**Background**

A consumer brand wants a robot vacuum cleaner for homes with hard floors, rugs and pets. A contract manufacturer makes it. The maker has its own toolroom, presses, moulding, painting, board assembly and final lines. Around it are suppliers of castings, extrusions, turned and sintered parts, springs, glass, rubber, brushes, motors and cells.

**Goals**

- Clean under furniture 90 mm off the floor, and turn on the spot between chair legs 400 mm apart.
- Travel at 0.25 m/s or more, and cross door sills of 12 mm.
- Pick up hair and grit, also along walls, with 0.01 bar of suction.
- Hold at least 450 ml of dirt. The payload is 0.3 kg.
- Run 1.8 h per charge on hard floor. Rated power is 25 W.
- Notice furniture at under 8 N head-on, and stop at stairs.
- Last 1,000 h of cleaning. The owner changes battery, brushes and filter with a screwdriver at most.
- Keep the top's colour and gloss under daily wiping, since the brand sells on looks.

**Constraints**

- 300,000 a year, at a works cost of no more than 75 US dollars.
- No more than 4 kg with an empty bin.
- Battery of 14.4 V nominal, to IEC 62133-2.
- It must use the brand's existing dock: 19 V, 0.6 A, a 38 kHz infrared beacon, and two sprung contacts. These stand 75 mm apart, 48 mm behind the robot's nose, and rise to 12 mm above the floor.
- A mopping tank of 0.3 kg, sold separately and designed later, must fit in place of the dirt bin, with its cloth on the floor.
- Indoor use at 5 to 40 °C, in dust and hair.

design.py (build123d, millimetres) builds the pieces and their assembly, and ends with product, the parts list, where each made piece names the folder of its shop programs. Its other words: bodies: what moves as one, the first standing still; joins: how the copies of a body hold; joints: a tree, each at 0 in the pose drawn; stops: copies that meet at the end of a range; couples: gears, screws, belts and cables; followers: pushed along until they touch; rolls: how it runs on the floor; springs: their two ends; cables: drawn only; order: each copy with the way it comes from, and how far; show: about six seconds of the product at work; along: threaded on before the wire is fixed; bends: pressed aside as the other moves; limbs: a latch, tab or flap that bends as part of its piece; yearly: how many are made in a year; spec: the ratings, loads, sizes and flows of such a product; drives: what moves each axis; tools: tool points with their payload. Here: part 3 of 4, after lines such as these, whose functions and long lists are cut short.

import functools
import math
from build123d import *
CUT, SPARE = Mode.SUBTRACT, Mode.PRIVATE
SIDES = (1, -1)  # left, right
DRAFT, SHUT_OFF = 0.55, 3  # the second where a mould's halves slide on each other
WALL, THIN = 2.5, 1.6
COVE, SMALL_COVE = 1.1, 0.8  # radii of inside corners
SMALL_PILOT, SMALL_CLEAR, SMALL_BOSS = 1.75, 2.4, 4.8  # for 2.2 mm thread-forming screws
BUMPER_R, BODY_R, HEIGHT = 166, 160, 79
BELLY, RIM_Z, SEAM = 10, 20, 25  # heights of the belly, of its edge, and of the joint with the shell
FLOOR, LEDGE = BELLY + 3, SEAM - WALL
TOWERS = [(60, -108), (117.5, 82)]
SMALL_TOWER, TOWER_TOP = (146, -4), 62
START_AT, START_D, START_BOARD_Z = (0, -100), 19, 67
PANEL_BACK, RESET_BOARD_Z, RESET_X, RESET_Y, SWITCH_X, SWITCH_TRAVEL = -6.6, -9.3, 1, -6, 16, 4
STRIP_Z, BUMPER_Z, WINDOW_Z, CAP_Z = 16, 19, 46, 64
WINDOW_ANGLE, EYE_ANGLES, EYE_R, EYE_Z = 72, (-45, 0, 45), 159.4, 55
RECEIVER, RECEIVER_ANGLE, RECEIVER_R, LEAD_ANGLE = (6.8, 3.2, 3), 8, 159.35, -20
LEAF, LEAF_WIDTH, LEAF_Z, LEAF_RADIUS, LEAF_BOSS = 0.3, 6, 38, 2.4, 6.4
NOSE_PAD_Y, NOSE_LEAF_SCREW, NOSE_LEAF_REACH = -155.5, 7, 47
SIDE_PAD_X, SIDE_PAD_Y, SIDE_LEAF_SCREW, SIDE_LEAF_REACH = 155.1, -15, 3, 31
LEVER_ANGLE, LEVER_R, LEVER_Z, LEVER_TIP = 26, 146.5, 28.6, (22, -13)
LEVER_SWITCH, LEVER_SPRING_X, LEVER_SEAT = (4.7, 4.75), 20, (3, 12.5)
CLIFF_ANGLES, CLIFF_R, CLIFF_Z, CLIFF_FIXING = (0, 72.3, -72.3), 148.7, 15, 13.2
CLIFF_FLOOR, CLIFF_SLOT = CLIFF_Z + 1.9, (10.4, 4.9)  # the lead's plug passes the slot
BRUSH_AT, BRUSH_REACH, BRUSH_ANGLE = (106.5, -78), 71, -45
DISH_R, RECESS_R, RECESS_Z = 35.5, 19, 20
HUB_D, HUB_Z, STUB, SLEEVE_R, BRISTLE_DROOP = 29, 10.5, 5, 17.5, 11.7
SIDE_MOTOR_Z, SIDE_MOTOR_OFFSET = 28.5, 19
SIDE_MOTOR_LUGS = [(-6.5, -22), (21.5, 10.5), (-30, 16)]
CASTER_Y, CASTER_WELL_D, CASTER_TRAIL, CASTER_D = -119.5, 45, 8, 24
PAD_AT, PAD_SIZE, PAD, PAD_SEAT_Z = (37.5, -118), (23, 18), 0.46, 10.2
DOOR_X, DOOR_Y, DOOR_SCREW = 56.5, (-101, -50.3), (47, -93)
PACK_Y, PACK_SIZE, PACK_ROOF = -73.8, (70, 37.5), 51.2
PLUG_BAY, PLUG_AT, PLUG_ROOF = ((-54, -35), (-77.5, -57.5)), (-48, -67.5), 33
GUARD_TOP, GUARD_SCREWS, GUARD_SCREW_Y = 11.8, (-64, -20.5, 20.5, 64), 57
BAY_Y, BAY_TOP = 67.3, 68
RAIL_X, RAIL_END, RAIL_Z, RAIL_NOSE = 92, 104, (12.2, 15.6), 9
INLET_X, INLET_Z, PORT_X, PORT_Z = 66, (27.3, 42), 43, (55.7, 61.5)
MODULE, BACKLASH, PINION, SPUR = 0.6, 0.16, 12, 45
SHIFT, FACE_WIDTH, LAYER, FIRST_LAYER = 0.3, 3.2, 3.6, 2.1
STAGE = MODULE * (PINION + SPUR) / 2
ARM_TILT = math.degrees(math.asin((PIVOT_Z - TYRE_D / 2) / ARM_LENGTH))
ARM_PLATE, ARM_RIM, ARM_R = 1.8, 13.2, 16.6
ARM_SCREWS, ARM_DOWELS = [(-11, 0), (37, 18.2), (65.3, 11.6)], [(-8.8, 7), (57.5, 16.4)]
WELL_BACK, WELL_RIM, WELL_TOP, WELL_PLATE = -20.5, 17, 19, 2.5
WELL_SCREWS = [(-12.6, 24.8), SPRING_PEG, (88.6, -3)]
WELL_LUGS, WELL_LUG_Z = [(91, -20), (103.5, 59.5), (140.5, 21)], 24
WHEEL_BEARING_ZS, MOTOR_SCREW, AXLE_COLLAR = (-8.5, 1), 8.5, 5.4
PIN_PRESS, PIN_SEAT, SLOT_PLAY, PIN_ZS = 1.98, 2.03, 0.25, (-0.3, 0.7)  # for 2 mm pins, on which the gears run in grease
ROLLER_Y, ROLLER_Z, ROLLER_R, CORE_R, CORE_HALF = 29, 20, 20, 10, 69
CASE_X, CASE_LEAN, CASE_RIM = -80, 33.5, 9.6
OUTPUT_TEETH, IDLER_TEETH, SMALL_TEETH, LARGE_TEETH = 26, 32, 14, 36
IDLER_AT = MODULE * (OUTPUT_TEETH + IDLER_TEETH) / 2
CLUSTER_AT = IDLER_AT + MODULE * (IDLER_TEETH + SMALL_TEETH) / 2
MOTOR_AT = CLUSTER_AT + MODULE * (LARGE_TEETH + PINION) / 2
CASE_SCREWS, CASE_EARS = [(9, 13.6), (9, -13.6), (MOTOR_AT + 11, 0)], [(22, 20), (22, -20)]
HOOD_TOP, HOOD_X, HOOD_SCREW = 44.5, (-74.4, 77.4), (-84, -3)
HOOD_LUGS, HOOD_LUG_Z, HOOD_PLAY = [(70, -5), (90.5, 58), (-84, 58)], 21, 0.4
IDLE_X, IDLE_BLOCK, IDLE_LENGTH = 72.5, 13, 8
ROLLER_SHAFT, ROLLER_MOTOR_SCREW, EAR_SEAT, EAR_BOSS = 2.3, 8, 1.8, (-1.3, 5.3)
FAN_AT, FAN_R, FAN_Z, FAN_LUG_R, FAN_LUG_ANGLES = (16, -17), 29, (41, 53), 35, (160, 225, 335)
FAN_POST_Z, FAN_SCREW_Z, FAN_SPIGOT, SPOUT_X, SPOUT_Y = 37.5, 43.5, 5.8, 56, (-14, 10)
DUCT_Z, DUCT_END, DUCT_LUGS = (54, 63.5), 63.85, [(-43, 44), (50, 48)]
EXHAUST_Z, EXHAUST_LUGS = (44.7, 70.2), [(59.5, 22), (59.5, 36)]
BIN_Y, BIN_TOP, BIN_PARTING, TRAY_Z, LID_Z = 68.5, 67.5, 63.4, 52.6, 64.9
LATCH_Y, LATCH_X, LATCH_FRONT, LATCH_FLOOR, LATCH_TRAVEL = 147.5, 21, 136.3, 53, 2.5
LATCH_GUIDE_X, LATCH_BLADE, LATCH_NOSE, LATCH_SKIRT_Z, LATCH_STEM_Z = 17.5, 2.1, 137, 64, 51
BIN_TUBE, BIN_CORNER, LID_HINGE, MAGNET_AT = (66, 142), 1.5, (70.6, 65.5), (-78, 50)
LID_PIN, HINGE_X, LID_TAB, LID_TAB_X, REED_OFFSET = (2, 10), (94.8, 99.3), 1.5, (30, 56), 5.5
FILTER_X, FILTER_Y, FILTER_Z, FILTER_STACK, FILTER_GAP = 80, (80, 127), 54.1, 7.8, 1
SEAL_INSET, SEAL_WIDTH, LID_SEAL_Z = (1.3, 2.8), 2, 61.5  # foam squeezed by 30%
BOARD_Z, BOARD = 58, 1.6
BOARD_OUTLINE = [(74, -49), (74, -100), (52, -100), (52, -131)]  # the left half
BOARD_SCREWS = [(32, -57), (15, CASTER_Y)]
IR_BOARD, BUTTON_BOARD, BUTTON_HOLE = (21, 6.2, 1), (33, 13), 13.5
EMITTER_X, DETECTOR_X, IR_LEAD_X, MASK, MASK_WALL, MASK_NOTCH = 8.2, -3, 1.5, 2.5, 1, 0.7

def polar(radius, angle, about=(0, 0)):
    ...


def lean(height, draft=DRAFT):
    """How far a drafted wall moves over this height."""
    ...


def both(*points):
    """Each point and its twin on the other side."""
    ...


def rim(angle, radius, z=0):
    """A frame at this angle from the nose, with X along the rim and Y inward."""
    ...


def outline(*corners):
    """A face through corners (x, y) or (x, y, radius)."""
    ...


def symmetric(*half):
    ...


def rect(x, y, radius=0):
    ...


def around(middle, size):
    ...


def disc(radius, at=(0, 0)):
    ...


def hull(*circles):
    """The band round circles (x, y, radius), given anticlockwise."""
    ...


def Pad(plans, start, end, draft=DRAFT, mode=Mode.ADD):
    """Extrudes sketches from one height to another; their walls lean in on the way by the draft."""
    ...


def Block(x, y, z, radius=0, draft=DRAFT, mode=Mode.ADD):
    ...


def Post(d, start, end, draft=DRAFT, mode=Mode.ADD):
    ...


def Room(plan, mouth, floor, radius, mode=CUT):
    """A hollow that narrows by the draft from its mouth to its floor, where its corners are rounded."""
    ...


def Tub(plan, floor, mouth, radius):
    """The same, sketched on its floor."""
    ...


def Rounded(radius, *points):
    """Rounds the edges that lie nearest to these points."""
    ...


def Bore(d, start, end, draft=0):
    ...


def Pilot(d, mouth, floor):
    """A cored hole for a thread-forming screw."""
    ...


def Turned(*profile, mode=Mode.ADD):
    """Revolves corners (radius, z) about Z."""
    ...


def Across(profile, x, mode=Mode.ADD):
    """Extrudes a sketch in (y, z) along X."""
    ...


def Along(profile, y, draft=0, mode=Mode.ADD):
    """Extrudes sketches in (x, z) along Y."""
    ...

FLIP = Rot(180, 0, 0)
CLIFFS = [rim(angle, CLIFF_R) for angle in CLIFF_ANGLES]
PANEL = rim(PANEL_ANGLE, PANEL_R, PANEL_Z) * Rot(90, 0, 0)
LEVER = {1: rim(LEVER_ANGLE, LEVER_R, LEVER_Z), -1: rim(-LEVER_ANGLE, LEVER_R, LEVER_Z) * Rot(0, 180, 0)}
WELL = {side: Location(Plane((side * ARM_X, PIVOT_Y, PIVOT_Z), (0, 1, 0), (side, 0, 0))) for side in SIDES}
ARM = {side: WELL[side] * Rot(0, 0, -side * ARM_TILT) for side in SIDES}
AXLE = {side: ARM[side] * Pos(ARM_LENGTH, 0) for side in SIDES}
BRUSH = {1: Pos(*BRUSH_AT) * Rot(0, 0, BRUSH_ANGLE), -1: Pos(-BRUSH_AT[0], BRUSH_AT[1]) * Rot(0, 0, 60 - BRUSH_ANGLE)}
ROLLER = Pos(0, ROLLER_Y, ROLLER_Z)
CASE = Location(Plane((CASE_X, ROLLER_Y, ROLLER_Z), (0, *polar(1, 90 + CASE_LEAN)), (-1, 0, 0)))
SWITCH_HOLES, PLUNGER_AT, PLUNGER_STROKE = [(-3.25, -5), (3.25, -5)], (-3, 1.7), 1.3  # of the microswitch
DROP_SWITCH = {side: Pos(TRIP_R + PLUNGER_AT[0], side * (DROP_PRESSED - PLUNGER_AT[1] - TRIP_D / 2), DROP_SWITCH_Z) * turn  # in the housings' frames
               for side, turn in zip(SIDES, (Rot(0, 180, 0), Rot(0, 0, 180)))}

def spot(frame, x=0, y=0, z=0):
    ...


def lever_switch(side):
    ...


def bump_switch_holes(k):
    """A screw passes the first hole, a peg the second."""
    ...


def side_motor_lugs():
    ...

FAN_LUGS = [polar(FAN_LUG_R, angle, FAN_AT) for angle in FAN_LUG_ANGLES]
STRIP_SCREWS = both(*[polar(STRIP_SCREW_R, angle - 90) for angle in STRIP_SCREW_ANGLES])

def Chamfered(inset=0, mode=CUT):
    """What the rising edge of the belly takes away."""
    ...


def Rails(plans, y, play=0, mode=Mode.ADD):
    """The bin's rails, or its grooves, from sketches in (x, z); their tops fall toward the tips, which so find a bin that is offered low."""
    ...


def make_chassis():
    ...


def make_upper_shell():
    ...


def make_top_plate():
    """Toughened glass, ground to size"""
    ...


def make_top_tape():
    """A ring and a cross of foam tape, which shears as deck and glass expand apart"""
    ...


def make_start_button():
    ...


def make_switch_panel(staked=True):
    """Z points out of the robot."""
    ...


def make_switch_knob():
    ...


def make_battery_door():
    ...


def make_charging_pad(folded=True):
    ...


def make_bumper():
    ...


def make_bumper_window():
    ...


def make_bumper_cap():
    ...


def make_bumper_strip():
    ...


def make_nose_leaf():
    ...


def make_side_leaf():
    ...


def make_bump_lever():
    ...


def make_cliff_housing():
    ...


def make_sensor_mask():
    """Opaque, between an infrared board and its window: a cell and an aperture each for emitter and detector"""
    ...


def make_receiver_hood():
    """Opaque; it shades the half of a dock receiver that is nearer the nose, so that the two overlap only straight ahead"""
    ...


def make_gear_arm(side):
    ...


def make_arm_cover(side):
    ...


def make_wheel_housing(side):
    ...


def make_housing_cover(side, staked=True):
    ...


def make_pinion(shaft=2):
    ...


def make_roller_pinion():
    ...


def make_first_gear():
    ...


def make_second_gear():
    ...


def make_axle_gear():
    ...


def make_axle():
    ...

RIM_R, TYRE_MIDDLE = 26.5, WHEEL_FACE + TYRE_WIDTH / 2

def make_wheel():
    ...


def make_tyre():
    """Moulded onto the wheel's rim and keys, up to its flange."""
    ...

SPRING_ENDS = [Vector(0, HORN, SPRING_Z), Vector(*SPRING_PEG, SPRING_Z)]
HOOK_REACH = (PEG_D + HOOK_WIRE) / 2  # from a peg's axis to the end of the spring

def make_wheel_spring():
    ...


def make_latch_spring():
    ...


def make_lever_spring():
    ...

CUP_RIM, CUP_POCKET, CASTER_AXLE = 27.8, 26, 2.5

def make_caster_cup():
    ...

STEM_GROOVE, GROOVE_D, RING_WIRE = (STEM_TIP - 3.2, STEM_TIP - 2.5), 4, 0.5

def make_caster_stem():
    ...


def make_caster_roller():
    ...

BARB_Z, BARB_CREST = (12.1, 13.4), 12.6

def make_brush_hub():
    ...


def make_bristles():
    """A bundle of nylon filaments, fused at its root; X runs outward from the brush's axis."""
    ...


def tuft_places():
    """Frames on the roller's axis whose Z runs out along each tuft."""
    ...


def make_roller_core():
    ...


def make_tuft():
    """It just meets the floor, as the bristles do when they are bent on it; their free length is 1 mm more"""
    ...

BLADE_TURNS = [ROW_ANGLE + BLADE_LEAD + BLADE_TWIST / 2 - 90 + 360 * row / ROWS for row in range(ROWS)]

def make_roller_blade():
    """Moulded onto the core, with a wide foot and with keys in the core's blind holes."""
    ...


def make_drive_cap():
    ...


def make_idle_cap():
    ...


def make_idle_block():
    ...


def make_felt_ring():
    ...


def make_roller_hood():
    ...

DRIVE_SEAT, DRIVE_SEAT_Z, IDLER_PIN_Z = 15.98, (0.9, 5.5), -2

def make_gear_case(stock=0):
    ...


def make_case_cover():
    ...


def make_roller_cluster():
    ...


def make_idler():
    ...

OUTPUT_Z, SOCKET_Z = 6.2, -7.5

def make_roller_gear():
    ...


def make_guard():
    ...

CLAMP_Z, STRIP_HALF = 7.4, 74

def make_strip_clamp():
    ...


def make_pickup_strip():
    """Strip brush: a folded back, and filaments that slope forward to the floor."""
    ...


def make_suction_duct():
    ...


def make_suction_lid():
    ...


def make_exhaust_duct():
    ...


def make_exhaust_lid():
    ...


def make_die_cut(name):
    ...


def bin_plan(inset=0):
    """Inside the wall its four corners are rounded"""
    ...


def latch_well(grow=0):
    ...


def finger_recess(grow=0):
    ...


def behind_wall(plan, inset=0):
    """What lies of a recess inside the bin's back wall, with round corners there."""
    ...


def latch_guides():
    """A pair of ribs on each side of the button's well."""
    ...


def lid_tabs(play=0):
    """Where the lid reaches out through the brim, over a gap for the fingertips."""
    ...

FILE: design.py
def BinGrooves(mode=CUT):
    """For the rails, with flared mouths."""
    low, high = RAIL_Z[0] - 0.2, RAIL_Z[1] + 0.02
    grooves = Rails([rect((s * (RAIL_X - 0.6), s * 104), (low, high)) for s in SIDES], (BIN_Y - 1.7, RAIL_END + 2), 0.02, SPARE)
    flare = outline((BIN_Y - 1, low - 1.4), (BIN_Y + 4, low + 0.2), (BIN_Y + 4, high - 0.4), (BIN_Y - 1, high + 2.9))
    mouths = [Across(flare, (s * (RAIL_X - 0.4), s * 103), SPARE) for s in SIDES]
    return BasePartObject(Compound((grooves + mouths).solids()), mode=mode)


def bin_windows():
    return [rect((-INLET_X, INLET_X), INLET_Z, 2), *[rect((s * 1.5, s * PORT_X), PORT_Z, 2) for s in SIDES]]


def mouth_band(outer, inner):
    """A strip that follows the wall of the bin's mouth, between two insets."""
    return (bin_plan(outer) - latch_well(outer + 0.25)) - (bin_plan(inner) - latch_well(inner + 0.25))


def seal_seat():
    return mouth_band(SEAL_INSET[1], SEAL_INSET[1] + 1.2)


def floor_rim(room):
    """The edges along which a room's floor, level or rising, meets its walls."""
    rims = [edge for face in room.faces() if face.normal_at().Z < -0.8 for edge in face.edges()]
    return [edge for edge in rims if rims.count(edge) == 1]


def bin_room():
    """It holds 520 ml under the filter."""
    with BuildPart() as room:
        Pad(bin_plan(2.7), TRAY_Z, BELLY + 2.1)
        Chamfered(2.2)
        fillet(floor_rim(room), COVE)
        Pad(bin_plan(1.7), BIN_PARTING, TRAY_Z)
        Pad([rect((s * (RAIL_X - 2.6), s * 110), (60, RAIL_END + 4)) for s in SIDES], BELLY, RAIL_Z[1] + 2, mode=CUT)
        Pad(finger_recess(2), BELLY, 26, mode=CUT)
        Pad(latch_well(2.4), BELLY, BIN_PARTING, mode=CUT)
        Pad([disc(4, at) for at in both(BIN_TUBE)], BELLY, TRAY_Z, mode=CUT)
    return room.part

def make_bin():
    with BuildPart() as body:
        Pad(bin_plan(), BIN_PARTING, BELLY)
        Chamfered()
        add(bin_room(), mode=CUT)
        brim = bin_plan() - (bin_plan(1.7) - latch_well(1.85)) - rect(around(0, 2 * HINGE_X[0]), (60, 75))
        Pad(brim, BIN_PARTING, BIN_TOP)
        Pad([rect((s * (HINGE_X[0] + 0.5), s * HINGE_X[1]), (BIN_Y, BIN_Y + 7)) for s in SIDES], BIN_PARTING, BIN_TOP)  # eyes of the lid's hinge
        Pad(lid_tabs(0.3), BIN_PARTING + 0.2, BIN_TOP + 1, -DRAFT, CUT)
        BinGrooves()
        # finger recess and the well of the release button, with the tube that hides its screw
        Room(behind_wall(finger_recess()), BELLY - 1, 24, COVE)
        Room(behind_wall(latch_well(), 0.02), BELLY - 1, LATCH_FLOOR - 2, COVE)
        Tub(behind_wall(latch_well(-0.2)), LATCH_FLOOR, BIN_TOP + 1, COVE)
        with Locations((0, LATCH_Y)):
            Post(11.4, LATCH_FLOOR - 1, 26)
            Pad([rect((-9, 9), (-0.7, 0.7)), rect((-0.7, 0.7), (-9.4, 7.6))], LATCH_FLOOR - 1, 30)
            Bore(8.6, 25, LATCH_FLOOR - 2, DRAFT)
            Bore(4.4, LATCH_FLOOR - 3, LATCH_FLOOR + 1)
        Pad(latch_guides(), LATCH_FLOOR - 2, 26)
        Pad(latch_guides(), LATCH_FLOOR, LATCH_SKIRT_Z - LATCH_TRAVEL - 0.1)
        Pad([rect(around(s * 5, 1.6), (LATCH_FRONT - 0.5, LATCH_NOSE + 0.02)) for s in SIDES], LATCH_FLOOR, BIN_TOP)  # they back the button's tooth against the gaskets
        with Locations(*both(BIN_TUBE)):
            Bore(4.2, BELLY, TRAY_Z - 2, DRAFT)
        Along(bin_windows(), (BIN_Y - 1, BIN_Y + 3.4), 1, CUT)
        Along(disc(3.03, MAGNET_AT), (BIN_Y - 1, BIN_Y + 1.6), mode=CUT)
        for side in SIDES:
            Across(disc(LID_PIN[0] / 2 + 0.07, LID_HINGE), (side * (HINGE_X[0] - 1), side * (HINGE_X[1] + 1)), CUT)
    return body.part


def make_bin_lid():
    y, z = LID_HINGE
    with BuildPart() as lid:
        Pad((bin_plan(1.95) - latch_well(2.1)) & rect((-130, 130), (y, 170)), LID_Z, BIN_TOP, 0)
        Across(outline((y - 2, BIN_TOP), (y - 2, z - 2, 1.9), (y + 2, z - 2, 1.2), (y + 2, BIN_TOP)), (-94.55, 94.55))  # its heel is the stop
        Pad([rect(around(x, 1.4), (FILTER_Y[0] + 1.2, FILTER_Y[1] - 1.2)) for x in (-60, -20, 20, 60)], z, FILTER_Z + FILTER_STACK, 1)  # ribs that bear on the filter's frame
        Pad(seal_seat(), z, LID_SEAL_Z)
        Pad(lid_tabs(), BIN_TOP - LID_TAB, BIN_TOP, 0)
        for side in SIDES:
            Across(disc(LID_PIN[0] / 2 - 0.005, LID_HINGE), (side * (HINGE_X[1] - LID_PIN[1] - 0.6), side * HINGE_X[0]), CUT)
    return lid.part


def make_filter_tray():
    cells_x, middle = (-FILTER_X + 3, -42, 0, 42, FILTER_X - 3), 97
    with BuildPart() as tray:
        Pad(bin_plan(2) - latch_well(2.2), TRAY_Z, FILTER_Z)
        Pad(rect(around(0, 2 * FILTER_X + 3), (FILTER_Y[0] - 1.5, FILTER_Y[1] + 1.5), 3) - rect((-FILTER_X, FILTER_X), FILTER_Y, 1.5), FILTER_Z, FILTER_Z + FILTER_STACK)
        Rounded(SMALL_COVE, *[(0, y, FILTER_Z) for y in (FILTER_Y[0] - 1.5, FILTER_Y[0])])  # the frame's roots
        Pad(seal_seat(), FILTER_Z, FILTER_Z + SEAL_WIDTH)
        cells = [rect((a + 1.5, b - 1.5), y, 1.5) for a, b in zip(cells_x, cells_x[1:]) for y in ((FILTER_Y[0] + 2.5, middle - 1.5), (middle + 1.5, FILTER_Y[1] - 2.5))]
        Pad(cells, TRAY_Z - 1, FILTER_Z + 0.1, 0, CUT)
        with Locations(*both((88, 112))):  # the lid rests on these
            Post(3.2, FILTER_Z, LID_Z)
        Pad([rect(around(s * 45, 1.6), (FILTER_Y[1] + 1, 146)) for s in SIDES], FILTER_Z, LID_Z)  # and on the grips by which the tray is lifted out
    return tray.part


def make_bin_seal():
    with BuildPart() as seal:
        Pad(mouth_band(*SEAL_INSET), 0, SEAL_WIDTH, 0)
    return seal.part


def filter_plan(grow=0):
    """The pleated element's frame."""
    return rect(around(0, 2 * (FILTER_X - FILTER_GAP + grow)), around(0, FILTER_Y[1] - FILTER_Y[0] - 2 * (FILTER_GAP - grow)), 0.5 + grow)


def make_filter_seal():
    """Round the element: it seals and grips in the tray"""
    with BuildPart() as seal:
        Pad(filter_plan(1.5) - filter_plan(), 0, 4, 0)
    return seal.part


def make_latch_button():
    top, under = HEIGHT - 0.5, HEIGHT - 2.3

    def cap(inset):
        return rect(around(0, 2 * (LATCH_X - 1.6 - inset)), (142.6 + inset, 170), 2 - inset) & disc(BODY_R - 2.9 - inset)

    with BuildPart() as button:
        Pad(cap(0), LATCH_SKIRT_Z, top)
        Pad(cap(1.5), LATCH_SKIRT_Z, under, mode=CUT)
        Block((-8, 8), (LATCH_NOSE, 143.4), (LATCH_SKIRT_Z, LATCH_SKIRT_Z + 2), draft=0)
        tooth = outline((LATCH_NOSE, LATCH_SKIRT_Z + 1), (LATCH_NOSE + 0.03, BAY_TOP - 0.3), (139.6, BAY_TOP + 1.5), (139.9, BAY_TOP + 1.5), (139.95, LATCH_SKIRT_Z + 1))
        add(Across(tooth, (-9, 9), SPARE) & Block((-8, 8), (130, 145), (LATCH_SKIRT_Z, top), mode=SPARE))
        Pad([rect((-10, 10), around(y, 0.9)) for y in (146.5, 149, 151.5)], top, top + 0.4, 0)
        with Locations((0, LATCH_Y)):
            Post(4.45, under + 0.5, LATCH_STEM_Z)
            Pilot(SMALL_PILOT, LATCH_STEM_Z, LATCH_STEM_Z + 12)
            blades = [rect((s * (LATCH_GUIDE_X - 3), s * (LATCH_X - 1.8)), around(0, LATCH_BLADE + 0.2)) for s in SIDES]
            Pad(blades, under + 0.5, LATCH_FLOOR + LATCH_TRAVEL)  # they run between the bin's ribs and end the stroke
    return button.part


# ---------------------------------------------------------------- boards

def make_main_board():
    with BuildPart() as board:
        Pad(symmetric(*[(x, y, 2) for x, y in BOARD_OUTLINE]), 0, BOARD, 0)
        with Locations(*both(*BOARD_SCREWS)):
            Bore(SMALL_CLEAR, -1, BOARD + 1)
    return board.part


def make_ir_board():
    with BuildPart() as board:
        Block(around(0, IR_BOARD[0]), around(0, IR_BOARD[1]), (0, IR_BOARD[2]), 0, 0)
    return board.part


def make_button_board():
    with BuildPart() as board:
        Block(around(0, BUTTON_BOARD[0]), around(0, BUTTON_BOARD[1]), (0, BOARD), 0, 0)
        with Locations(*both((BUTTON_HOLE, 0))):
            Bore(SMALL_CLEAR, -1, BOARD + 1)
    return board.part


# JST side-entry headers: pitch, width beyond the pins' span, reach behind and ahead of the pins and with the plug, height
JST = {"PH": (2, 3.9, 1.35, 6.25, 8.3, 4.8), "XH": (2.5, 4.9, 3.9, 7.6, 10.4, 6.1)}
PLUGS = {"Two-pole": ("PH", 2), "Three-pole": ("PH", 3), "Four-pole": ("PH", 4), "Five-pole": ("PH", 5), "Six-pole": ("PH", 6), "Eight-pole": ("PH", 8),
         "Two-pole supply": ("XH", 2), "Four-pole supply": ("XH", 4), "Five-pole supply": ("XH", 5)}
DROP_SOCKET, CLIFF_SOCKET, BRUSH_SOCKET = -75.8, -84.8, -94.8
# The main board's sockets: lead, plug, middle of the pin row, the way that the plug leaves
SOCKETS = {
    "bin": ("Two-pole", (-4, -57), 90), "roller": ("Three-pole", (-12, -57), 90), "dock": ("Two-pole supply", (37, -123), 270),
    "left drop": ("Two-pole", (66, DROP_SOCKET), 0), "right drop": ("Two-pole", (-66, DROP_SOCKET), 180),
    "left brush": ("Three-pole", (66, BRUSH_SOCKET), 0), "right brush": ("Three-pole", (-66, BRUSH_SOCKET), 180),
    "left bump": ("Two-pole", (46, -123), 270), "right bump": ("Two-pole", (-46, -123), 270),
    "power": ("Four-pole supply", (-66, -65.6), 180), "reset": ("Four-pole", (-22, -57), 90), "fan": ("Five-pole", (43.5, -57), 90), "start": ("Four-pole", (26, -123), 270),
    "left cliff": ("Four-pole", (66, CLIFF_SOCKET), 0), "right cliff": ("Four-pole", (-66, CLIFF_SOCKET), 180), "front cliff": ("Four-pole", (0, -123), 270),
    "battery": ("Five-pole supply", (-43.5, -57), 90), "left wheel": ("Six-pole", (59, -57), 90), "right wheel": ("Six-pole", (-59, -57), 90),
    "bumper": ("Eight-pole", (-30, -123), 270),
}


def leads_with(kind):
    return [lead for lead, socket in SOCKETS.items() if socket[0] == kind]


def socket_frame(lead):
    _, at, way = SOCKETS[lead]
    return Pos(*at, BOARD_Z + BOARD) * Rot(0, 0, way - 270)


# ---------------------------------------------------------------- bought parts

def make_socket(series, poles):
    """JST side-entry header with its keyed plug; the lead leaves toward -Y."""
    pitch, ends, back, mouth, plugged, height = JST[series]
    width = pitch * (poles - 1) + ends
    with BuildPart() as socket:
        Block(around(0, width), (-mouth, back), (0, height), 0, 0)
        Block(around(0, width - 0.3), (-plugged, -mouth), (0.3, height - 0.3), 0, 0)
        Block((-0.9, 0.9), (-mouth, -2.5), (height - 0.5, height + 0.2), 0, 0, CUT)
    return socket.part


def make_screw(d, length, head_d, head, tip):
    """Pan head with a cross recess; tip: the length and end diameter of its point."""
    with BuildPart() as screw:
        Turned((0, -length), (tip[1] / 2, -length), (d / 2, tip[0] - length), (d / 2, 0), (head_d / 2, 0), (head_d / 2, 0.58 * head), (0.33 * head_d, head), (0, head))
        long, short = around(0, 0.52 * head_d), around(0, 0.14 * head_d)
        Pad(rect(long, short) + rect(short, long), head, 0.45 * head, 0, CUT)
    return screw.part


def make_tapping(d, length):
    return make_screw(d, length, round(1.9 * d, 1), 0.83 * d, (0.8 * d, 0.2 * d))


def make_pin(d, length):
    edge = d / 10
    with BuildPart() as pin:
        Turned((0, 0), (d / 2 - edge, 0), (d / 2, edge), (d / 2, length - edge), (d / 2 - edge, length), (0, length))
    return pin.part


def make_ring(bore, outside, width):
    with BuildPart() as ring:
        Pad(disc(outside / 2) - disc(bore / 2), 0, width, 0)
    return ring.part


def make_outer_ring(inner, outside, width, race):
    """The outer ring of a ball bearing, with the shielded balls inside it."""
    with BuildPart() as ring:
        Turned((inner / 2 + 0.05, 0.3), (outside / 2 - race, 0.3), (outside / 2 - race, 0), (outside / 2, 0), (outside / 2, width),
               (outside / 2 - race, width), (outside / 2 - race, width - 0.3), (inner / 2 + 0.05, width - 0.3))
    return ring.part


def make_grip_ring():
    """An open ring of wire, at its free size; it springs out against the socket, and the stem's groove turns in it."""
    with BuildPart() as ring:
        Torus(2.47, RING_WIRE / 2)
        Block((0, 4), (-1.2, 1.2), (-1, 1), 0, 0, CUT)
    return ring.part


def make_battery_socket():
    """It clicks into a wall 2 mm thick, which lies on z = 0."""
    with BuildPart() as socket:
        Block((-3.5, 3.5), (-5, 5), (-6, 9), 0, 0)
        Block((-4.5, 4.5), (-6.5, 6.5), (-1.2, 0), 0, 0)
        for s in SIDES:
            Across(outline((s * 4.9, 2.05), (s * 5.6, 2.05), (s * 4.9, 5)), (-2, 2))
        Block((-2.4, 2.4), (-3.9, 3.9), (-7, 5.5), 0, 0, CUT)
        Block((2, 4), (-1.7, 1.7), (-4, -1.6), 0, 0, CUT)
    return socket.part


def make_battery_plug():
    with BuildPart() as plug:
        Block((-2.35, 2.35), (-3.85, 3.85), (-6, 5), 0, 0)
        Block((-3.3, 3.3), (-5, 5), (-13, -6), 0, 0)
        Along(outline((2.3, -3.95), (2.85, -3.95), (2.3, -2)), (-1.5, 1.5))
    return plug.part


def make_magnet():
    with BuildPart() as magnet:
        Turned((0, 0), (2.85, 0), (3, 0.2), (3, 1.3), (2.85, 1.5), (0, 1.5))
    return magnet.part


def motor_threads(d, pitch, offset):
    return [{"male": False, "d": d, "pitch": pitch, "from": [0, y, 0], "to": [0, y, -4]} for y in (offset, -offset)]


def Can(d, length, boss, shaft, screw, offset):
    """A brushed motor's can, behind its face at z = 0."""
    Turned((shaft / 2 + 0.03, 1.7), (boss / 2, 1.7), (boss / 2, 0), (d / 2, 0, 0.8), (d / 2, -length), (boss / 2, -length), (boss / 2, -length - 1.5),
           (shaft / 2 + 0.03, -length - 1.5))
    with Locations((0, offset), (0, -offset)):
        Bore(screw, -4, 1)
    Pad([rect((s * (d / 2 - 0.6), s * d), (-2.5, 2.5)) for s in SIDES], 4 - length, 12 - length, 0, CUT)  # vents


WHEEL_CAN, ROLLER_CAN = (24.4, 30.8), (27.7, 38)


def make_wheel_motor():
    d, length = WHEEL_CAN
    with BuildPart() as motor:
        Can(d, length, 6.4, 2, 3, MOTOR_SCREW)
        Pad(disc(d / 2) - disc(1.2), -length - 1.4, -length - 2.6, 0)  # Hall board
        Block((-11.2, -6.7), (-6.4, 6.4), (-length - 2.6, -length - 9), 0, 0)  # six-pole plug
        Pad([rect((7, 9), around(s * 4, 3)) for s in SIDES], -length - 2.6, -length - 5.5, 0)
    return motor.part


def make_wheel_rotor():
    tail = -WHEEL_CAN[1] - 3.2
    with BuildPart() as rotor:
        Post(2, tail - 3, FIRST_LAYER + FACE_WIDTH + 0.3, 0)
        Post(12, tail, tail - 2.5, 0)  # encoder magnet
    return rotor.part


def make_roller_motor():
    d, length = ROLLER_CAN
    with BuildPart() as motor:
        Can(d, length, 10, ROLLER_SHAFT, 2.5, ROLLER_MOTOR_SCREW)
        Pad([rect(around(0, 2.8), around(s * 10, 0.5)) for s in SIDES], -length, -length - 5, 0)  # tags
    return motor.part


def make_roller_rotor():
    with BuildPart() as rotor:
        Post(ROLLER_SHAFT, -ROLLER_CAN[1] - 2.5, FIRST_LAYER + FACE_WIDTH + 0.3, 0)
    return rotor.part


def make_side_motor(side):
    """Gearmotor of a side brush, about its output axis."""
    low, lobe = RECESS_Z + 5.3, (-side * SIDE_MOTOR_OFFSET, 0)
    with BuildPart() as motor:
        Pad(hull((0, 0, 17.5), (*lobe, 13.4)), low, low + 11, 0)
        Post(11.6, low, RECESS_Z + 0.5, 0)
        Pad([hull((side * x, y, 2.7), (side * x * 0.6, y * 0.5, 3.5)) for x, y in SIDE_MOTOR_LUGS], SIDE_MOTOR_Z, SIDE_MOTOR_Z + 2, 0)
        Pad([disc(SMALL_CLEAR / 2, (side * x, y)) for x, y in SIDE_MOTOR_LUGS], SIDE_MOTOR_Z - 1, SIDE_MOTOR_Z + 3, 0, CUT)
        with Locations(lobe):
            Turned((0, low + 11), (12.2, low + 11), (12.2, low + 27, 1), (3, low + 27), (3, low + 28), (0, low + 28))
            Pad([rect(around(0, 2), around(s * 9, 0.4)) for s in SIDES], low + 27, low + 30, 0)  # tags
        Bore(7.1, RECESS_Z, low + 8)
    return motor.part


def make_side_stub():
    with BuildPart() as stub:
        Post(7, RECESS_Z - 0.4, RECESS_Z + 13.2, 0)
        Block(around(0, STUB), around(0, STUB), (HUB_Z - 0.2, RECESS_Z), 0.3, 0)
        Pad([rect((-1.7, 1.7), (s * (STUB / 2 - 0.45), s * STUB)) for s in SIDES], BARB_Z[0], BARB_Z[1] + 0.4, 0, CUT)
        Bore(SMALL_PILOT, HUB_Z - 1, HUB_Z + 8)
    return stub.part


def make_blower():
    """Volute, spout and brushless motor, about the impeller's axis."""
    (low, high), end = FAN_Z, SPOUT_X - FAN_AT[0]
    y = [v - FAN_AT[1] for v in SPOUT_Y]

    def spout(wall):
        return outline((0, low + wall), (26, low + wall), (end, EXHAUST_Z[0] + wall), (end + wall, EXHAUST_Z[0] + wall + 0.01), (end + wall, EXHAUST_Z[1] - wall - 0.01),
                       (end, EXHAUST_Z[1] - wall), (26, high - wall), (0, high - wall)) if wall else \
            outline((0, low), (26, low), (end, EXHAUST_Z[0]), (end, EXHAUST_Z[1]), (26, high), (0, high))

    with BuildPart() as blower:
        Post(2 * FAN_R, low, high, 0)
        Along(spout(0), y)
        Turned((0, low), (15, low), (15, low - 17, 2), (0, low - 17))
        lugs = [polar(FAN_LUG_R, angle) for angle in FAN_LUG_ANGLES]
        Pad([hull((x, v, 5.5), (0.7 * x, 0.7 * v, 7)) for x, v in lugs], low - 1.5, low + 0.5, 0)
        Pad([disc(FAN_SPIGOT / 2 + 0.4, at) for at in lugs], low - 2, low + 1, 0, CUT)
        Bore(2 * FAN_R - 3, low + 1.3, high - 1.3)
        Along(spout(1.3), (y[0] + THIN, y[1] - THIN), mode=CUT)
        Bore(25, high - 2, high + 1)
        Bore(3.1, low - 14, low + 2)
    return blower.part


def make_impeller():
    low, high = FAN_Z
    with BuildPart() as impeller:
        Turned((0, low - 13.9), (1.5, low - 13.9), (1.5, low + 1.8), (24, low + 1.8), (24, low + 2.8), (6, low + 2.8), (2, low + 7), (0, low + 7))
        with PolarLocations(0, 9):
            Pad(outline((10, 0), (17, 4), (21.5, 10), (20.8, 10.6), (16.4, 4.8), (9.6, 0.9)), low + 2, high - 2.2, 0)
        Pad(disc(24) - disc(12.5), high - 2.8, high - 1.9, 0)
    return impeller.part


FAN_MOUNT = 2.3  # squeezed to 2


def make_fan_mount():
    return make_ring(FAN_SPIGOT, 10, FAN_MOUNT)


def make_battery():
    """Four 18650 cells, two by two, in a sleeve with their protection board."""
    length, side = PACK_SIZE
    with BuildPart() as pack:
        waists = [disc(4, polar(side / 2 + 2.6, 90 * k)) for k in range(4)]
        Across(rect(around(0, side), around(0, side), 9.3) - waists, around(0, length))
    return pack.part


def make_microswitch():
    """The plunger stands on +Y."""
    with BuildPart() as switch:
        Block((-6.4, 6.4), (-6.5, 0), (-2.9, 2.9), 0, 0)
        Pad([rect(around(x, 0.9), (-9.5, -6.5)) for x in (-5.1, 0, 5.1)], -0.25, 0.25, 0)
        Block(around(-3, 1.4), (-3, 1), (-1.5, 1.5), 0, 0, CUT)
        Pad([disc(1, at) for at in SWITCH_HOLES], -3, 3, 0, CUT)
    return switch.part


def make_plunger():
    with BuildPart() as plunger:
        Pad(outline((-3.65, -1.7), (-2.35, -1.7), (-2.35, 1.7, 0.6), (-3.65, 1.7, 0.6)), -1.45, 1.45, 0)
    return plunger.part


def make_tact_switch():
    with BuildPart() as switch:
        Block((-3, 3), (-3, 3), (0, 3.5), 0, 0)
        Bore(3.6, 2, 4)
    return switch.part


def make_tact_plunger(height):
    with BuildPart() as plunger:
        Turned((0, 2.3), (1.75, 2.3), (1.75, height, 0.3), (0, height))
    return plunger.part


def make_slide_switch():
    """Its mounting plate lies under z = 0."""
    with BuildPart() as switch:
        Block((-3.5, 3.5), (-14, 14), (-0.6, 0), 1.5, 0)
        Block((-3.5, 3.5), (-8.5, 8.5), (-7, 0), 0, 0)
        Pad([rect((-1, 1), around(y, 0.6)) for y in (-5, 0, 5)], -7, -10, 0)
        Block((-2.05, 2.05), around(0, 4.04 + SWITCH_TRAVEL), (-4, 1), 0, 0, CUT)
        Pad([disc(1, (0, s * 11.8)) for s in SIDES], -1, 1, 0, CUT)
    return switch.part


def make_slider():
    with BuildPart() as slider:
        Block((-2, 2), (-2, 2), (-3.95, 0), 0, 0)
        Block((-1.25, 1.25), (-1.25, 1.25), (0, 1.8), 0, 0)
    return slider.part


def make_reed_switch():
    with BuildPart() as reed:
        Block((-7, 7), (-2, 2), (0, 3.2), 0.6, 0)
    return reed.part


def make_dock_receiver():
    with BuildPart() as receiver:
        Block(around(0, RECEIVER[0]), around(0, RECEIVER[1]), (0, RECEIVER[2]), 0.4, 0)
    return receiver.part


def make_mesh():
    with BuildPart() as mesh:
        Block(around(0, 2 * (FILTER_X - SMALL_COVE)), around(0, FILTER_Y[1] - FILTER_Y[0] - 2 * SMALL_COVE), (0, 0.3), 2, 0)
    return mesh.part


def make_pleated_filter():
    half, depth, pleats = FILTER_X - FILTER_GAP, (FILTER_Y[1] - FILTER_Y[0]) / 2 - FILTER_GAP, 30
    with BuildPart() as element:
        Pad(filter_plan() - rect((1.5 - half, half - 1.5), (1.5 - depth, depth - 1.5)), 0, 6, 0)
        crests = [((half - 1) * (k / pleats - 1), 0.2 + 5 * (k % 2)) for k in range(2 * pleats + 1)]
        Along(outline(*crests, *[(x, z + 0.6) for x, z in crests[::-1]]), (1 - depth, depth - 1))
    return element.part


# ---------------------------------------------------------------- assembly

def down(points, z):
    """Screws driven from above."""
    return [Pos(*at, z) for at in points]


def up(points, z):
    """Screws driven from below."""
    return [Pos(*at, z) * FLIP for at in points]


def on(frames, points, z):
    """Places in both wheel modules, the left one's first."""
    return [frames[side] * Pos(x, side * y, z) for side in SIDES for x, y in points]


def spring_end(side, k):
    end, other = SPRING_ENDS[k], SPRING_ENDS[1 - k]
    hook = end - (other - end).normalized() * HOOK_REACH
    return spot(WELL[side], hook.X, side * hook.Y, hook.Z)


def spring_frame(side):
    """The hooks lie square to their pegs."""
    along = Vector(spring_end(side, 1)) - Vector(spring_end(side, 0))
    return Location(Plane(spring_end(side, 0), Vector(1, 0, 0).cross(along), along))


def drop_switch(side):
    return WELL[side] * DROP_SWITCH[side]


PLUG, PORT_Z_MID = Pos(*PLUG_AT, PLUG_ROOF), sum(PORT_Z) / 2
OUTWARD, REARWARD = Rot(90, 0, 0), Rot(-90, 0, 0)
NOSE_LEAF = Pos(0, NOSE_PAD_Y, LEAF_Z) * OUTWARD
SIDE_LEAF = {side: Location(Plane((side * SIDE_PAD_X, SIDE_PAD_Y, LEAF_Z), (0, -1, 0), (side, 0, 0))) for side in SIDES}
EYES = [rim(angle, EYE_R, EYE_Z) * OUTWARD for angle in EYE_ANGLES]
RECEIVERS = [rim(side * RECEIVER_ANGLE, RECEIVER_R, EYE_Z) * OUTWARD for side in SIDES]
CLIFF_BOARDS = [place * Pos(0, 0, CLIFF_FLOOR + MASK + IR_BOARD[2]) * FLIP for place in CLIFFS]
BUMPER_SOCKET = rim(LEAD_ANGLE, 161.75, EYE_Z - 2.4) * Rot(0, 0, 180)
START_BOARD, RESET_BOARD = Pos(*START_AT, START_BOARD_Z), PANEL * Pos(RESET_X, 0, RESET_BOARD_Z) * Rot(0, 0, 90)
SLIDE_SWITCH = PANEL * Pos(SWITCH_X, 0, -4.2)
CASTER, CASTER_ROLLER = Pos(0, CASTER_Y), Pos(0, CASTER_Y + CASTER_TRAIL, CASTER_D / 2) * Rot(0, 90, 0)
DRIVE_END, IDLE_END = CASE * Pos(0, 0, CASE_X + CORE_HALF), ROLLER * Pos(CORE_HALF, 0, 0) * Rot(0, 90, 0)
IDLE_BEARING = IDLE_END * Pos(0, 0, IDLE_X - CORE_HALF + 0.6)
BLADES = [ROLLER * Rot(turn, 0, 0) for turn in BLADE_TURNS]
FILTER = Pos(0, sum(FILTER_Y) / 2, FILTER_Z)
FLAP = Pos(0, BIN_Y + 2.87, sum(INLET_Z) / 2 + 1) * Rot(DRAFT - 90, 0, 0)
PACK = Pos(0, PACK_Y, BELLY + 2 + PACK_SIZE[1] / 2)
REED = Pos(MAGNET_AT[0] + REED_OFFSET, BAY_Y - WALL - 0.1 + lean(MAGNET_AT[1] - BELLY - 1), MAGNET_AT[1]) * OUTWARD  # the magnet faces one blade

if __name__ == "__main__":
    home = Location()
    screw, long_screw, cliff_screw = make_tapping(2.9, 9.5), make_tapping(2.9, 12), make_tapping(2.2, 8)
    small_screw, motor_screw = make_tapping(2.2, 6.5), make_screw(3, 5, 5.6, 2.4, (0.36, 2.3))
    washer, gear_pin, case_pin, lid_pin = make_ring(2.7, 6, 0.5), make_pin(2, 14), make_pin(2, 12), make_pin(*LID_PIN)
    inner_ring, outer_ring = make_ring(4, 5.6, 4), make_outer_ring(5.6, 9, 4, 0.8)
    wheel_motor, wheel_rotor, pinion, first_gear, second_gear = make_wheel_motor(), make_wheel_rotor(), make_pinion(), make_first_gear(), make_second_gear()
    axle_gear, axle, wheel, tyre, wheel_spring = make_axle_gear(), make_axle(), make_wheel(), make_tyre(), make_wheel_spring()
    microswitch, plunger, tact_switch, lever, side_leaf = make_microswitch(), make_plunger(), make_tact_switch(), make_bump_lever(), make_side_leaf()
    cliff_housing, ir_board, receiver, pad = make_cliff_housing(), make_ir_board(), make_dock_receiver(), make_charging_pad()
    stub, hub, bristles, tuft, blade = make_side_stub(), make_brush_hub(), make_bristles(), make_tuft(), make_roller_blade()
    felt_ring, fan_mount, sockets = make_felt_ring(), make_fan_mount(), {kind: make_socket(*sizes) for kind, sizes in PLUGS.items()}
    lever_spring, switch_screw, sensor_mask, receiver_hood = make_lever_spring(), make_tapping(1.8, 10), make_sensor_mask(), make_receiver_hood()
    fan_washer, roller_motor_screw, port_gasket, bin_seal = make_ring(3.2, 9, 0.8), make_screw(2.5, 5, 5, 2.1, (0.3, 1.9)), make_die_cut("Port gasket"), make_bin_seal()
    assembly = Compound(children=[
        home * make_chassis(),  # Chassis-1
        home * make_upper_shell(),  # Upper shell-1
        home * make_top_plate(),  # Top plate-1
        home * make_top_tape(),  # Top tape-1
        *[place * screw for place in up(both(*TOWERS), TOWER_TOP - WALL)],  # Shell screw
        *[place * small_screw for place in up(both(SMALL_TOWER), TOWER_TOP - 2)],  # Small shell screw
        Pos(*START_AT) * make_start_button(),  # Start button-1
        START_BOARD * make_button_board(),  # Button board-1
        START_BOARD * Pos(0, 0, BOARD) * tact_switch,  # Start switch-1
        START_BOARD * Pos(0, 0, BOARD) * make_tact_plunger(4.3),  # Start plunger-1
        *[START_BOARD * place * small_screw for place in up(both((BUTTON_HOLE, 0)), 0)],  # Button board screw
        PANEL * make_switch_panel(),  # Switch panel-1
        RESET_BOARD * make_button_board(),  # Reset board-1
        RESET_BOARD * Pos(RESET_Y, 0, BOARD) * tact_switch,  # Reset switch-1
        RESET_BOARD * Pos(RESET_Y, 0, BOARD) * make_tact_plunger(6.5),  # Reset plunger-1
        SLIDE_SWITCH * make_slide_switch(),  # Power switch-1
        SLIDE_SWITCH * Pos(0, SWITCH_TRAVEL / 2) * make_slider(),  # Power slider-1
        SLIDE_SWITCH * Pos(0, SWITCH_TRAVEL / 2, 1.65) * make_switch_knob(),  # Switch knob-1
        home * make_battery_door(),  # Battery door-1
        *[place * small_screw for place in up(both(DOOR_SCREW), BELLY + 2)],  # Door screw
        PACK * make_battery(),  # Battery-1
        PLUG * make_battery_socket(),  # Battery socket-1
        PLUG * make_battery_plug(),  # Battery plug-1
        Pos(0, PACK_Y, PACK_ROOF - 2.5) * make_die_cut("Battery pad"),  # Battery pad-1
        *[Pos(*at, PAD_SEAT_Z - PAD) * pad for at in both(PAD_AT)],  # Charging pad
        Pos(0, 0, BOARD_Z) * make_main_board(),  # Main board-1
        *[place * small_screw for place in down(both(*BOARD_SCREWS), BOARD_Z + BOARD)],  # Board screw
        *[socket_frame(lead) * sockets["Two-pole"] for lead in leads_with("Two-pole")],  # Two-pole socket
        *[socket_frame(lead) * sockets["Three-pole"] for lead in leads_with("Three-pole")],  # Three-pole socket
        *[socket_frame(lead) * sockets["Four-pole"] for lead in leads_with("Four-pole")],  # Four-pole socket
        socket_frame("fan") * sockets["Five-pole"],  # Five-pole socket-1
        *[socket_frame(lead) * sockets["Six-pole"] for lead in leads_with("Six-pole")],  # Six-pole socket
        socket_frame("bumper") * sockets["Eight-pole"],  # Eight-pole socket-1
        socket_frame("dock") * sockets["Two-pole supply"],  # Two-pole supply socket-1
        socket_frame("power") * sockets["Four-pole supply"],  # Four-pole supply socket-1
        socket_frame("battery") * sockets["Five-pole supply"],  # Five-pole supply socket-1
        *[place * cliff_housing for place in CLIFFS],  # Cliff housing
        *[place * ir_board for place in CLIFF_BOARDS],  # Cliff board
        *[place * Pos(0, 0, IR_BOARD[2]) * sensor_mask for place in CLIFF_BOARDS + EYES],  # Sensor mask
        *[place * Pos(CLIFF_FIXING, 0, SEAM) * cliff_screw for place in CLIFFS],  # Cliff screw
        REED * make_reed_switch(),  # Bin sensor-1

        home * make_bumper(),  # Bumper-1
        home * make_bumper_window(),  # Bumper window-1
        home * make_bumper_cap(),  # Bumper cap-1
        home * make_bumper_strip(),  # Bumper strip-1
        *[place * small_screw for place in up(STRIP_SCREWS, STRIP_Z + 1.7)],  # Strip screw
        *[place * ir_board for place in EYES],  # Obstacle board
        *[place * receiver for place in RECEIVERS],  # Dock receiver
        *[place * Rot(0, 0, turn) * receiver_hood for place, turn in zip(RECEIVERS, (0, 180))],  # Receiver hood
        BUMPER_SOCKET * sockets["Eight-pole"],  # Bumper socket-1
        NOSE_LEAF * make_nose_leaf(),  # Nose leaf spring-1
        *[SIDE_LEAF[side] * side_leaf for side in SIDES],  # Side leaf spring
        *[NOSE_LEAF * Pos(side * NOSE_LEAF_SCREW, 0, LEAF) * small_screw for side in SIDES],  # Leaf screw
        *[SIDE_LEAF[side] * Pos(way * SIDE_LEAF_SCREW, 0, LEAF) * small_screw for side in SIDES for way in SIDES],  # Leaf screw
        *[LEVER[side] * lever for side in SIDES],  # Bump lever
        *[LEVER[side] * Pos(LEVER_SPRING_X, LEVER_SEAT[0]) * REARWARD * lever_spring for side in SIDES],  # Lever spring
        *[place * washer for place in down([spot(LEVER[side])[:2] for side in SIDES], LEVER_Z + 1.9)],  # Lever washer
        *[place * small_screw for place in down([spot(LEVER[side])[:2] for side in SIDES], LEVER_Z + 2.4)],  # Lever screw
        *[lever_switch(side) * microswitch for side in SIDES],  # Bump switch
        *[lever_switch(side) * plunger for side in SIDES],  # Bump plunger
        *[place * switch_screw for place in down(bump_switch_holes(0), LEVER_Z + 2.9)],  # Switch screw

        WELL[1] * make_wheel_housing(1),  # Left wheel housing-1

        WELL[-1] * make_wheel_housing(-1),  # Right wheel housing-1
        WELL[1] * make_housing_cover(1),  # Left housing cover-1
        WELL[-1] * make_housing_cover(-1),  # Right housing cover-1
        *[place * small_screw for place in on(WELL, WELL_SCREWS, WELL_TOP)],  # Housing screw
        *[Pos(side * x, y, WELL_LUG_Z + WALL) * screw for side in SIDES for x, y in WELL_LUGS],  # Module screw
        ARM[1] * make_gear_arm(1),  # Left gear arm-1
        ARM[-1] * make_gear_arm(-1),  # Right gear arm-1
        ARM[1] * make_arm_cover(1),  # Left arm cover-1
        ARM[-1] * make_arm_cover(-1),  # Right arm cover-1
        *[place * small_screw for place in on(ARM, ARM_SCREWS, ARM_RIM + THIN)],  # Arm screw
        *[ARM[side] * wheel_motor for side in SIDES],  # Wheel motor
        *[ARM[side] * wheel_rotor for side in SIDES],  # Wheel rotor
        *[place * motor_screw for place in on(ARM, [(0, MOTOR_SCREW), (0, -MOTOR_SCREW)], ARM_PLATE)],  # Motor screw
        *[place * pinion for place in on(ARM, [(0, 0)], FIRST_LAYER)],  # Pinion
        *[ARM[side] * Pos(k * STAGE, 0, z) * gear_pin for side in SIDES for k, z in enumerate(PIN_ZS, 1)],  # Gear pin
        *[place * first_gear for place in on(ARM, [(STAGE, 0)], FIRST_LAYER - 0.1)],  # First gear
        *[place * second_gear for place in on(ARM, [(2 * STAGE, 0)], FIRST_LAYER + LAYER)],  # Second gear
        *[place * axle_gear for place in on(AXLE, [(0, 0)], FIRST_LAYER + 2 * LAYER)],  # Axle gear
        *[AXLE[side] * axle for side in SIDES],  # Axle
        *[AXLE[side] * Pos(0, 0, z) * inner_ring for side in SIDES for z in WHEEL_BEARING_ZS],  # Wheel bearing inner ring
        *[AXLE[side] * Pos(0, 0, z) * outer_ring for side in SIDES for z in WHEEL_BEARING_ZS],  # Wheel bearing outer ring
        *[AXLE[side] * Rot(0, 0, side * ARM_TILT) * wheel for side in SIDES],  # Wheel
        *[AXLE[side] * Pos(0, 0, TYRE_MIDDLE) * Rot(0, 0, side * ARM_TILT) * tyre for side in SIDES],  # Tyre
        *[spring_frame(side) * wheel_spring for side in SIDES],  # Wheel spring
        *[drop_switch(side) * microswitch for side in SIDES],  # Drop switch
        *[drop_switch(side) * plunger for side in SIDES],  # Drop plunger

        CASTER * make_caster_cup(),  # Caster cup-1
        CASTER * make_caster_stem(),  # Caster stem-1
        CASTER * Pos(0, 0, STEM_GROOVE[1] - RING_WIRE / 2 - 0.01) * make_grip_ring(),  # Caster clip-1
        CASTER_ROLLER * make_caster_roller(),  # Caster roller-1
        CASTER_ROLLER * Pos(0, 0, -17) * make_pin(CASTER_AXLE, 34),  # Caster axle-1

        Pos(*BRUSH_AT) * make_side_motor(1),  # Left brush motor-1
        Pos(-BRUSH_AT[0], BRUSH_AT[1]) * make_side_motor(-1),  # Right brush motor-1
        *[place * small_screw for place in down(side_motor_lugs(), SIDE_MOTOR_Z + 2)],  # Brush motor screw
        BRUSH[1] * stub,  # Left brush stub-1
        BRUSH[-1] * stub,  # Right brush stub-1
        *[BRUSH[side] * Pos(0, 0, HUB_Z - 0.2) * FLIP * small_screw for side in SIDES],  # Stub screw
        *[BRUSH[side] * hub for side in SIDES],  # Brush hub
        *[BRUSH[side] * Rot(0, 0, 120 * k) * bristles for side in SIDES for k in range(3)],  # Bristles

        home * make_roller_hood(),  # Roller hood-1
        *[place * screw for place in down(HOOD_LUGS, HOOD_LUG_Z + 2) + up([HOOD_SCREW], FLOOR + 0.1)],  # Hood screw
        CASE * make_gear_case(),  # Gear case-1
        CASE * make_case_cover(),  # Case cover-1
        *[CASE * place * small_screw for place in down(CASE_SCREWS, CASE_RIM + THIN)],  # Case screw
        *[CASE * place * long_screw for place in down(CASE_EARS, EAR_SEAT)],  # Drive screw
        CASE * Pos(MOTOR_AT, 0) * make_roller_motor(),  # Roller motor-1
        CASE * Pos(MOTOR_AT, 0) * make_roller_rotor(),  # Roller rotor-1
        *[CASE * Pos(MOTOR_AT, way * ROLLER_MOTOR_SCREW, ARM_PLATE) * roller_motor_screw for way in SIDES],  # Roller motor screw
        CASE * Pos(MOTOR_AT, 0, FIRST_LAYER) * Rot(0, 0, 180 / PINION) * make_roller_pinion(),  # Roller pinion-1
        CASE * Pos(IDLER_AT, 0, IDLER_PIN_Z) * gear_pin,  # Idler pin-1
        CASE * Pos(CLUSTER_AT, 0) * case_pin,  # Case pin-1
        CASE * Pos(CLUSTER_AT, 0, FIRST_LAYER) * make_roller_cluster(),  # Roller cluster gear-1
        CASE * Pos(IDLER_AT, 0, OUTPUT_Z - 0.1) * Rot(0, 0, 180 / IDLER_TEETH) * make_idler(),  # Idler gear-1
        CASE * make_roller_gear(),  # Roller gear-1
        CASE * Pos(0, 0, 0.9) * make_ring(8, 10.6, 5),  # Drive bearing inner ring-1
        CASE * Pos(0, 0, 0.9) * make_outer_ring(10.6, 16, 5, 1.3),  # Drive bearing outer ring-1
        ROLLER * make_roller_core(),  # Roller core-1
        *[ROLLER * place * tuft for place in tuft_places()],  # Tuft
        *[place * blade for place in BLADES],  # Roller blade
        DRIVE_END * make_drive_cap(),  # Drive cap-1
        IDLE_END * make_idle_cap(),  # Idle cap-1
        *[place * Pos(0, 0, 2) * felt_ring for place in (DRIVE_END, IDLE_END)],  # Felt ring
        IDLE_END * Pos(0, 0, -5) * make_pin(3, 14),  # Roller pin-1
        IDLE_BEARING * make_ring(3, 4.3, 3),  # Idle bearing inner ring-1
        IDLE_BEARING * make_outer_ring(4.3, 7, 3, 0.65),  # Idle bearing outer ring-1
        IDLE_END * Pos(0, 0, IDLE_X - CORE_HALF) * make_idle_block(),  # Idle block-1
        home * make_guard(),  # Roller guard-1
        home * make_pickup_strip(),  # Pickup strip-1
        home * make_strip_clamp(),  # Strip clamp-1
        *[place * small_screw for place in up([(x, GUARD_SCREW_Y) for x in GUARD_SCREWS], CLAMP_Z + 1.5)],  # Clamp screw

        Pos(*FAN_AT) * make_blower(),  # Blower-1
        Pos(*FAN_AT) * make_impeller(),  # Impeller-1
        *[place * fan_mount for place in down(FAN_LUGS, FAN_POST_Z) + up(FAN_LUGS, FAN_SCREW_Z)],  # Blower mount
        *[place * fan_washer for place in down(FAN_LUGS, FAN_SCREW_Z)],  # Blower washer
        *[place * screw for place in down(FAN_LUGS, FAN_SCREW_Z + 0.8)],  # Blower screw
        Pos(*FAN_AT, FAN_Z[1]) * make_die_cut("Fan gasket"),  # Fan gasket-1
        home * make_suction_duct(),  # Suction duct-1
        home * make_suction_lid(),  # Suction duct lid-1
        home * make_exhaust_duct(),  # Exhaust duct-1
        home * make_exhaust_lid(),  # Exhaust duct lid-1
        *[place * screw for place in down(DUCT_LUGS + EXHAUST_LUGS, DUCT_Z[0] + 2)],  # Duct screw
        Pos(0, BAY_Y, sum(INLET_Z) / 2) * REARWARD * make_die_cut("Inlet gasket"),  # Inlet gasket-1
        Pos(0, BAY_Y, PORT_Z_MID) * REARWARD * port_gasket,  # Port gasket-1
        Pos(0, BAY_Y - WALL - 0.1 + lean(PORT_Z_MID - BELLY - 1), PORT_Z_MID) * Rot(90 - DRAFT, 0, 0) * port_gasket,  # Port gasket-2

        home * make_bin(),  # Bin-1
        home * make_bin_lid(),  # Bin lid-1
        *[Pos(side * (HINGE_X[1] - LID_PIN[1] - 0.1), *LID_HINGE) * Rot(0, side * 90, 0) * lid_pin for side in SIDES],  # Lid pin
        home * make_filter_tray(),  # Filter tray-1
        *[Pos(0, 0, z) * bin_seal for z in (FILTER_Z, LID_SEAL_Z)],  # Bin seal
        FILTER * make_mesh(),  # Filter mesh-1
        FILTER * Pos(0, 0, 0.3) * make_die_cut("Filter foam"),  # Filter foam-1
        FILTER * Pos(0, 0, 1.8) * make_pleated_filter(),  # Pleated filter-1
        FILTER * Pos(0, 0, 2.8) * make_filter_seal(),  # Filter seal-1
        FLAP * make_die_cut("Inlet flap"),  # Inlet flap-1
        Pos(MAGNET_AT[0], BIN_Y + 0.1, MAGNET_AT[1]) * REARWARD * make_magnet(),  # Bin magnet-1
        home * make_latch_button(),  # Bin button-1
        Pos(0, LATCH_Y, LATCH_FLOOR) * make_latch_spring(),  # Button spring-1
        Pos(0, LATCH_Y, LATCH_STEM_Z - 0.5) * washer,  # Button washer-1
        Pos(0, LATCH_Y, LATCH_STEM_Z - 0.5) * FLIP * small_screw,  # Button screw-1
    ])


# ---------------------------------------------------------------- product

def copies(piece, count, first=1):
    return [f"{piece}-{k}" for k in range(first, first + count)]


def way(frame, x=0, y=0, z=0):
    """A direction of a frame, in the product."""
    return [round(v, 5) for v in Vector(spot(frame, x, y, z)) - frame.position]


def made(name, material, finish, folder=None, **more):
    return {name: {"folder": folder or name.lower().replace(" ", "_"), "material": material, "finish": finish, **more}}


def bought(names, what, **more):
    return {name: {"bought": what, **more} for name in names.split(", ")}


def unit(what, finish, material, grams, **more):
    return {"bought": what, "finish": finish, "material": material, "grams": grams, **more}


def hinge(name, parent, at, axis, **more):
    return {"name": name, "type": "hinge", "on": parent, "moves": name, "at": list(at), "axis": list(axis), **more}


def slide(name, parent, at, axis, reach, **more):
    return {"name": name, "type": "slide", "on": parent, "moves": name, "at": list(at), "axis": list(axis), "range": list(reach), **more}


def put(names, source=None, travel=30):
    names = [names] if isinstance(names, str) else names
    return {"put": names, "from": list(source), "travel": travel} if source else {"put": names}


def built(group, *steps):
    return {"group": group, "steps": list(steps)}


X, ABOVE, BELOW, AHEAD, BEHIND = (1, 0, 0), (0, 0, 1), (0, 0, -1), (0, -1, 0), (0, 1, 0)
BLACK, CHARCOAL, GREY, WHITE = "#161617 plastic", "#323234 plastic", "#9b9b9d plastic", "#f4f4f6 plastic"
TINTED, IVORY, POM = "#8391ab clear plastic", "#eee9da plastic", "acetal (POM)"
WHEEL_GEARMOTOR = "brushed DC motor 370 size 12 V 6 W with knurled shaft and Hall encoder"
ROLLER_MOTOR = "brushed DC motor 385 size 14.4 V 9 W with knurled shaft"
BLOWER = "brushless DC motor 14.4 V 12 W with driver, as a centrifugal blower"
MICROSWITCH, SLIDE_UNIT = "subminiature microswitch 30 V 1 A", "slide switch 30 V 6 A"

pieces = {
    **made("Chassis", "PC-ABS", CHARCOAL), **made("Upper shell", "ABS", WHITE), **made("Start button", "PC", "#d9dadd plastic"),
    **made("Switch panel", "ABS", "#08080a plastic"), **made("Switch knob", "ABS", BLACK), **made("Battery door", "ABS", "#2b2b2d plastic"),
    **made("Charging pad", "brass C260", "nickel"), **made("Cliff housing", "PC", "#1b1a1e plastic"),
    **made("Sensor mask", "ABS", BLACK), **made("Receiver hood", "ABS", BLACK),
    **made("Bumper", "ABS", WHITE), **made("Bumper window", "PC", "#120e14 plastic"), **made("Bumper cap", "ABS", WHITE),
    **made("Bumper strip", "ABS", "#3c3c3e plastic"), **made("Bump lever", POM, BLACK),
    **made("Nose leaf spring", "stainless spring steel 301", "stainless steel", flexible=True),
    **made("Side leaf spring", "stainless spring steel 301", "stainless steel", flexible=True),
    **{name: piece for hand in ("Left", "Right") for part, material, finish in (
        ("wheel housing", "PC-ABS", BLACK), ("housing cover", "PC-ABS", BLACK), ("gear arm", "PA6-GF30", "#77777a plastic"), ("arm cover", "PA6-GF30", "#77777a plastic"))
       for name, piece in made(f"{hand} {part}", material, finish).items()},
    **made("Pinion", POM, IVORY), **made("Roller pinion", POM, IVORY),
    **made("First gear", "PA6", IVORY), **made("Second gear", POM, IVORY), **made("Axle gear", "PA6", IVORY),
    **made("Axle", "stainless steel 304", "stainless steel"), **made("Wheel", "ABS", "#2b2b2d plastic"), **made("Tyre", "TPE", "#8e8e90 rubber"),
    **made("Wheel spring", "spring steel", "zinc steel"), **made("Button spring", "stainless steel 304", "stainless steel"),
    **made("Lever spring", "stainless steel 304", "stainless steel"),
    **made("Caster cup", "ABS", BLACK), **made("Caster stem", "cold-heading steel C10C", "zinc steel"), **made("Caster roller", POM, "#232325 plastic"),
    **made("Brush hub", "PP", GREY), **made("Roller hood", "ABS", BLACK), **made("Gear case", "PA6-GF30", BLACK), **made("Case cover", "PA6-GF30", BLACK),
    **made("Roller cluster gear", "PA6", IVORY), **made("Idler gear", POM, IVORY), **made("Roller gear", "PA6", IVORY),
    **made("Roller core", "ABS", GREY), **made("Roller blade", "TPE", "#48484a rubber"), **made("Drive cap", "ABS", GREY), **made("Idle cap", "ABS", GREY),
    **made("Idle block", POM, GREY), **made("Felt ring", "felt", "grey felt"), **made("Roller guard", "PC", TINTED), **made("Strip clamp", "PC", TINTED),
    **made("Suction duct", "ABS", GREY), **made("Suction duct lid", "ABS", GREY), **made("Exhaust duct", "ABS", GREY), **made("Exhaust duct lid", "ABS", GREY),
    **{name: piece for part in ("Inlet gasket", "Port gasket", "Fan gasket", "Battery pad", "Filter foam") for name, piece in made(part, "foam", "black foam").items()},
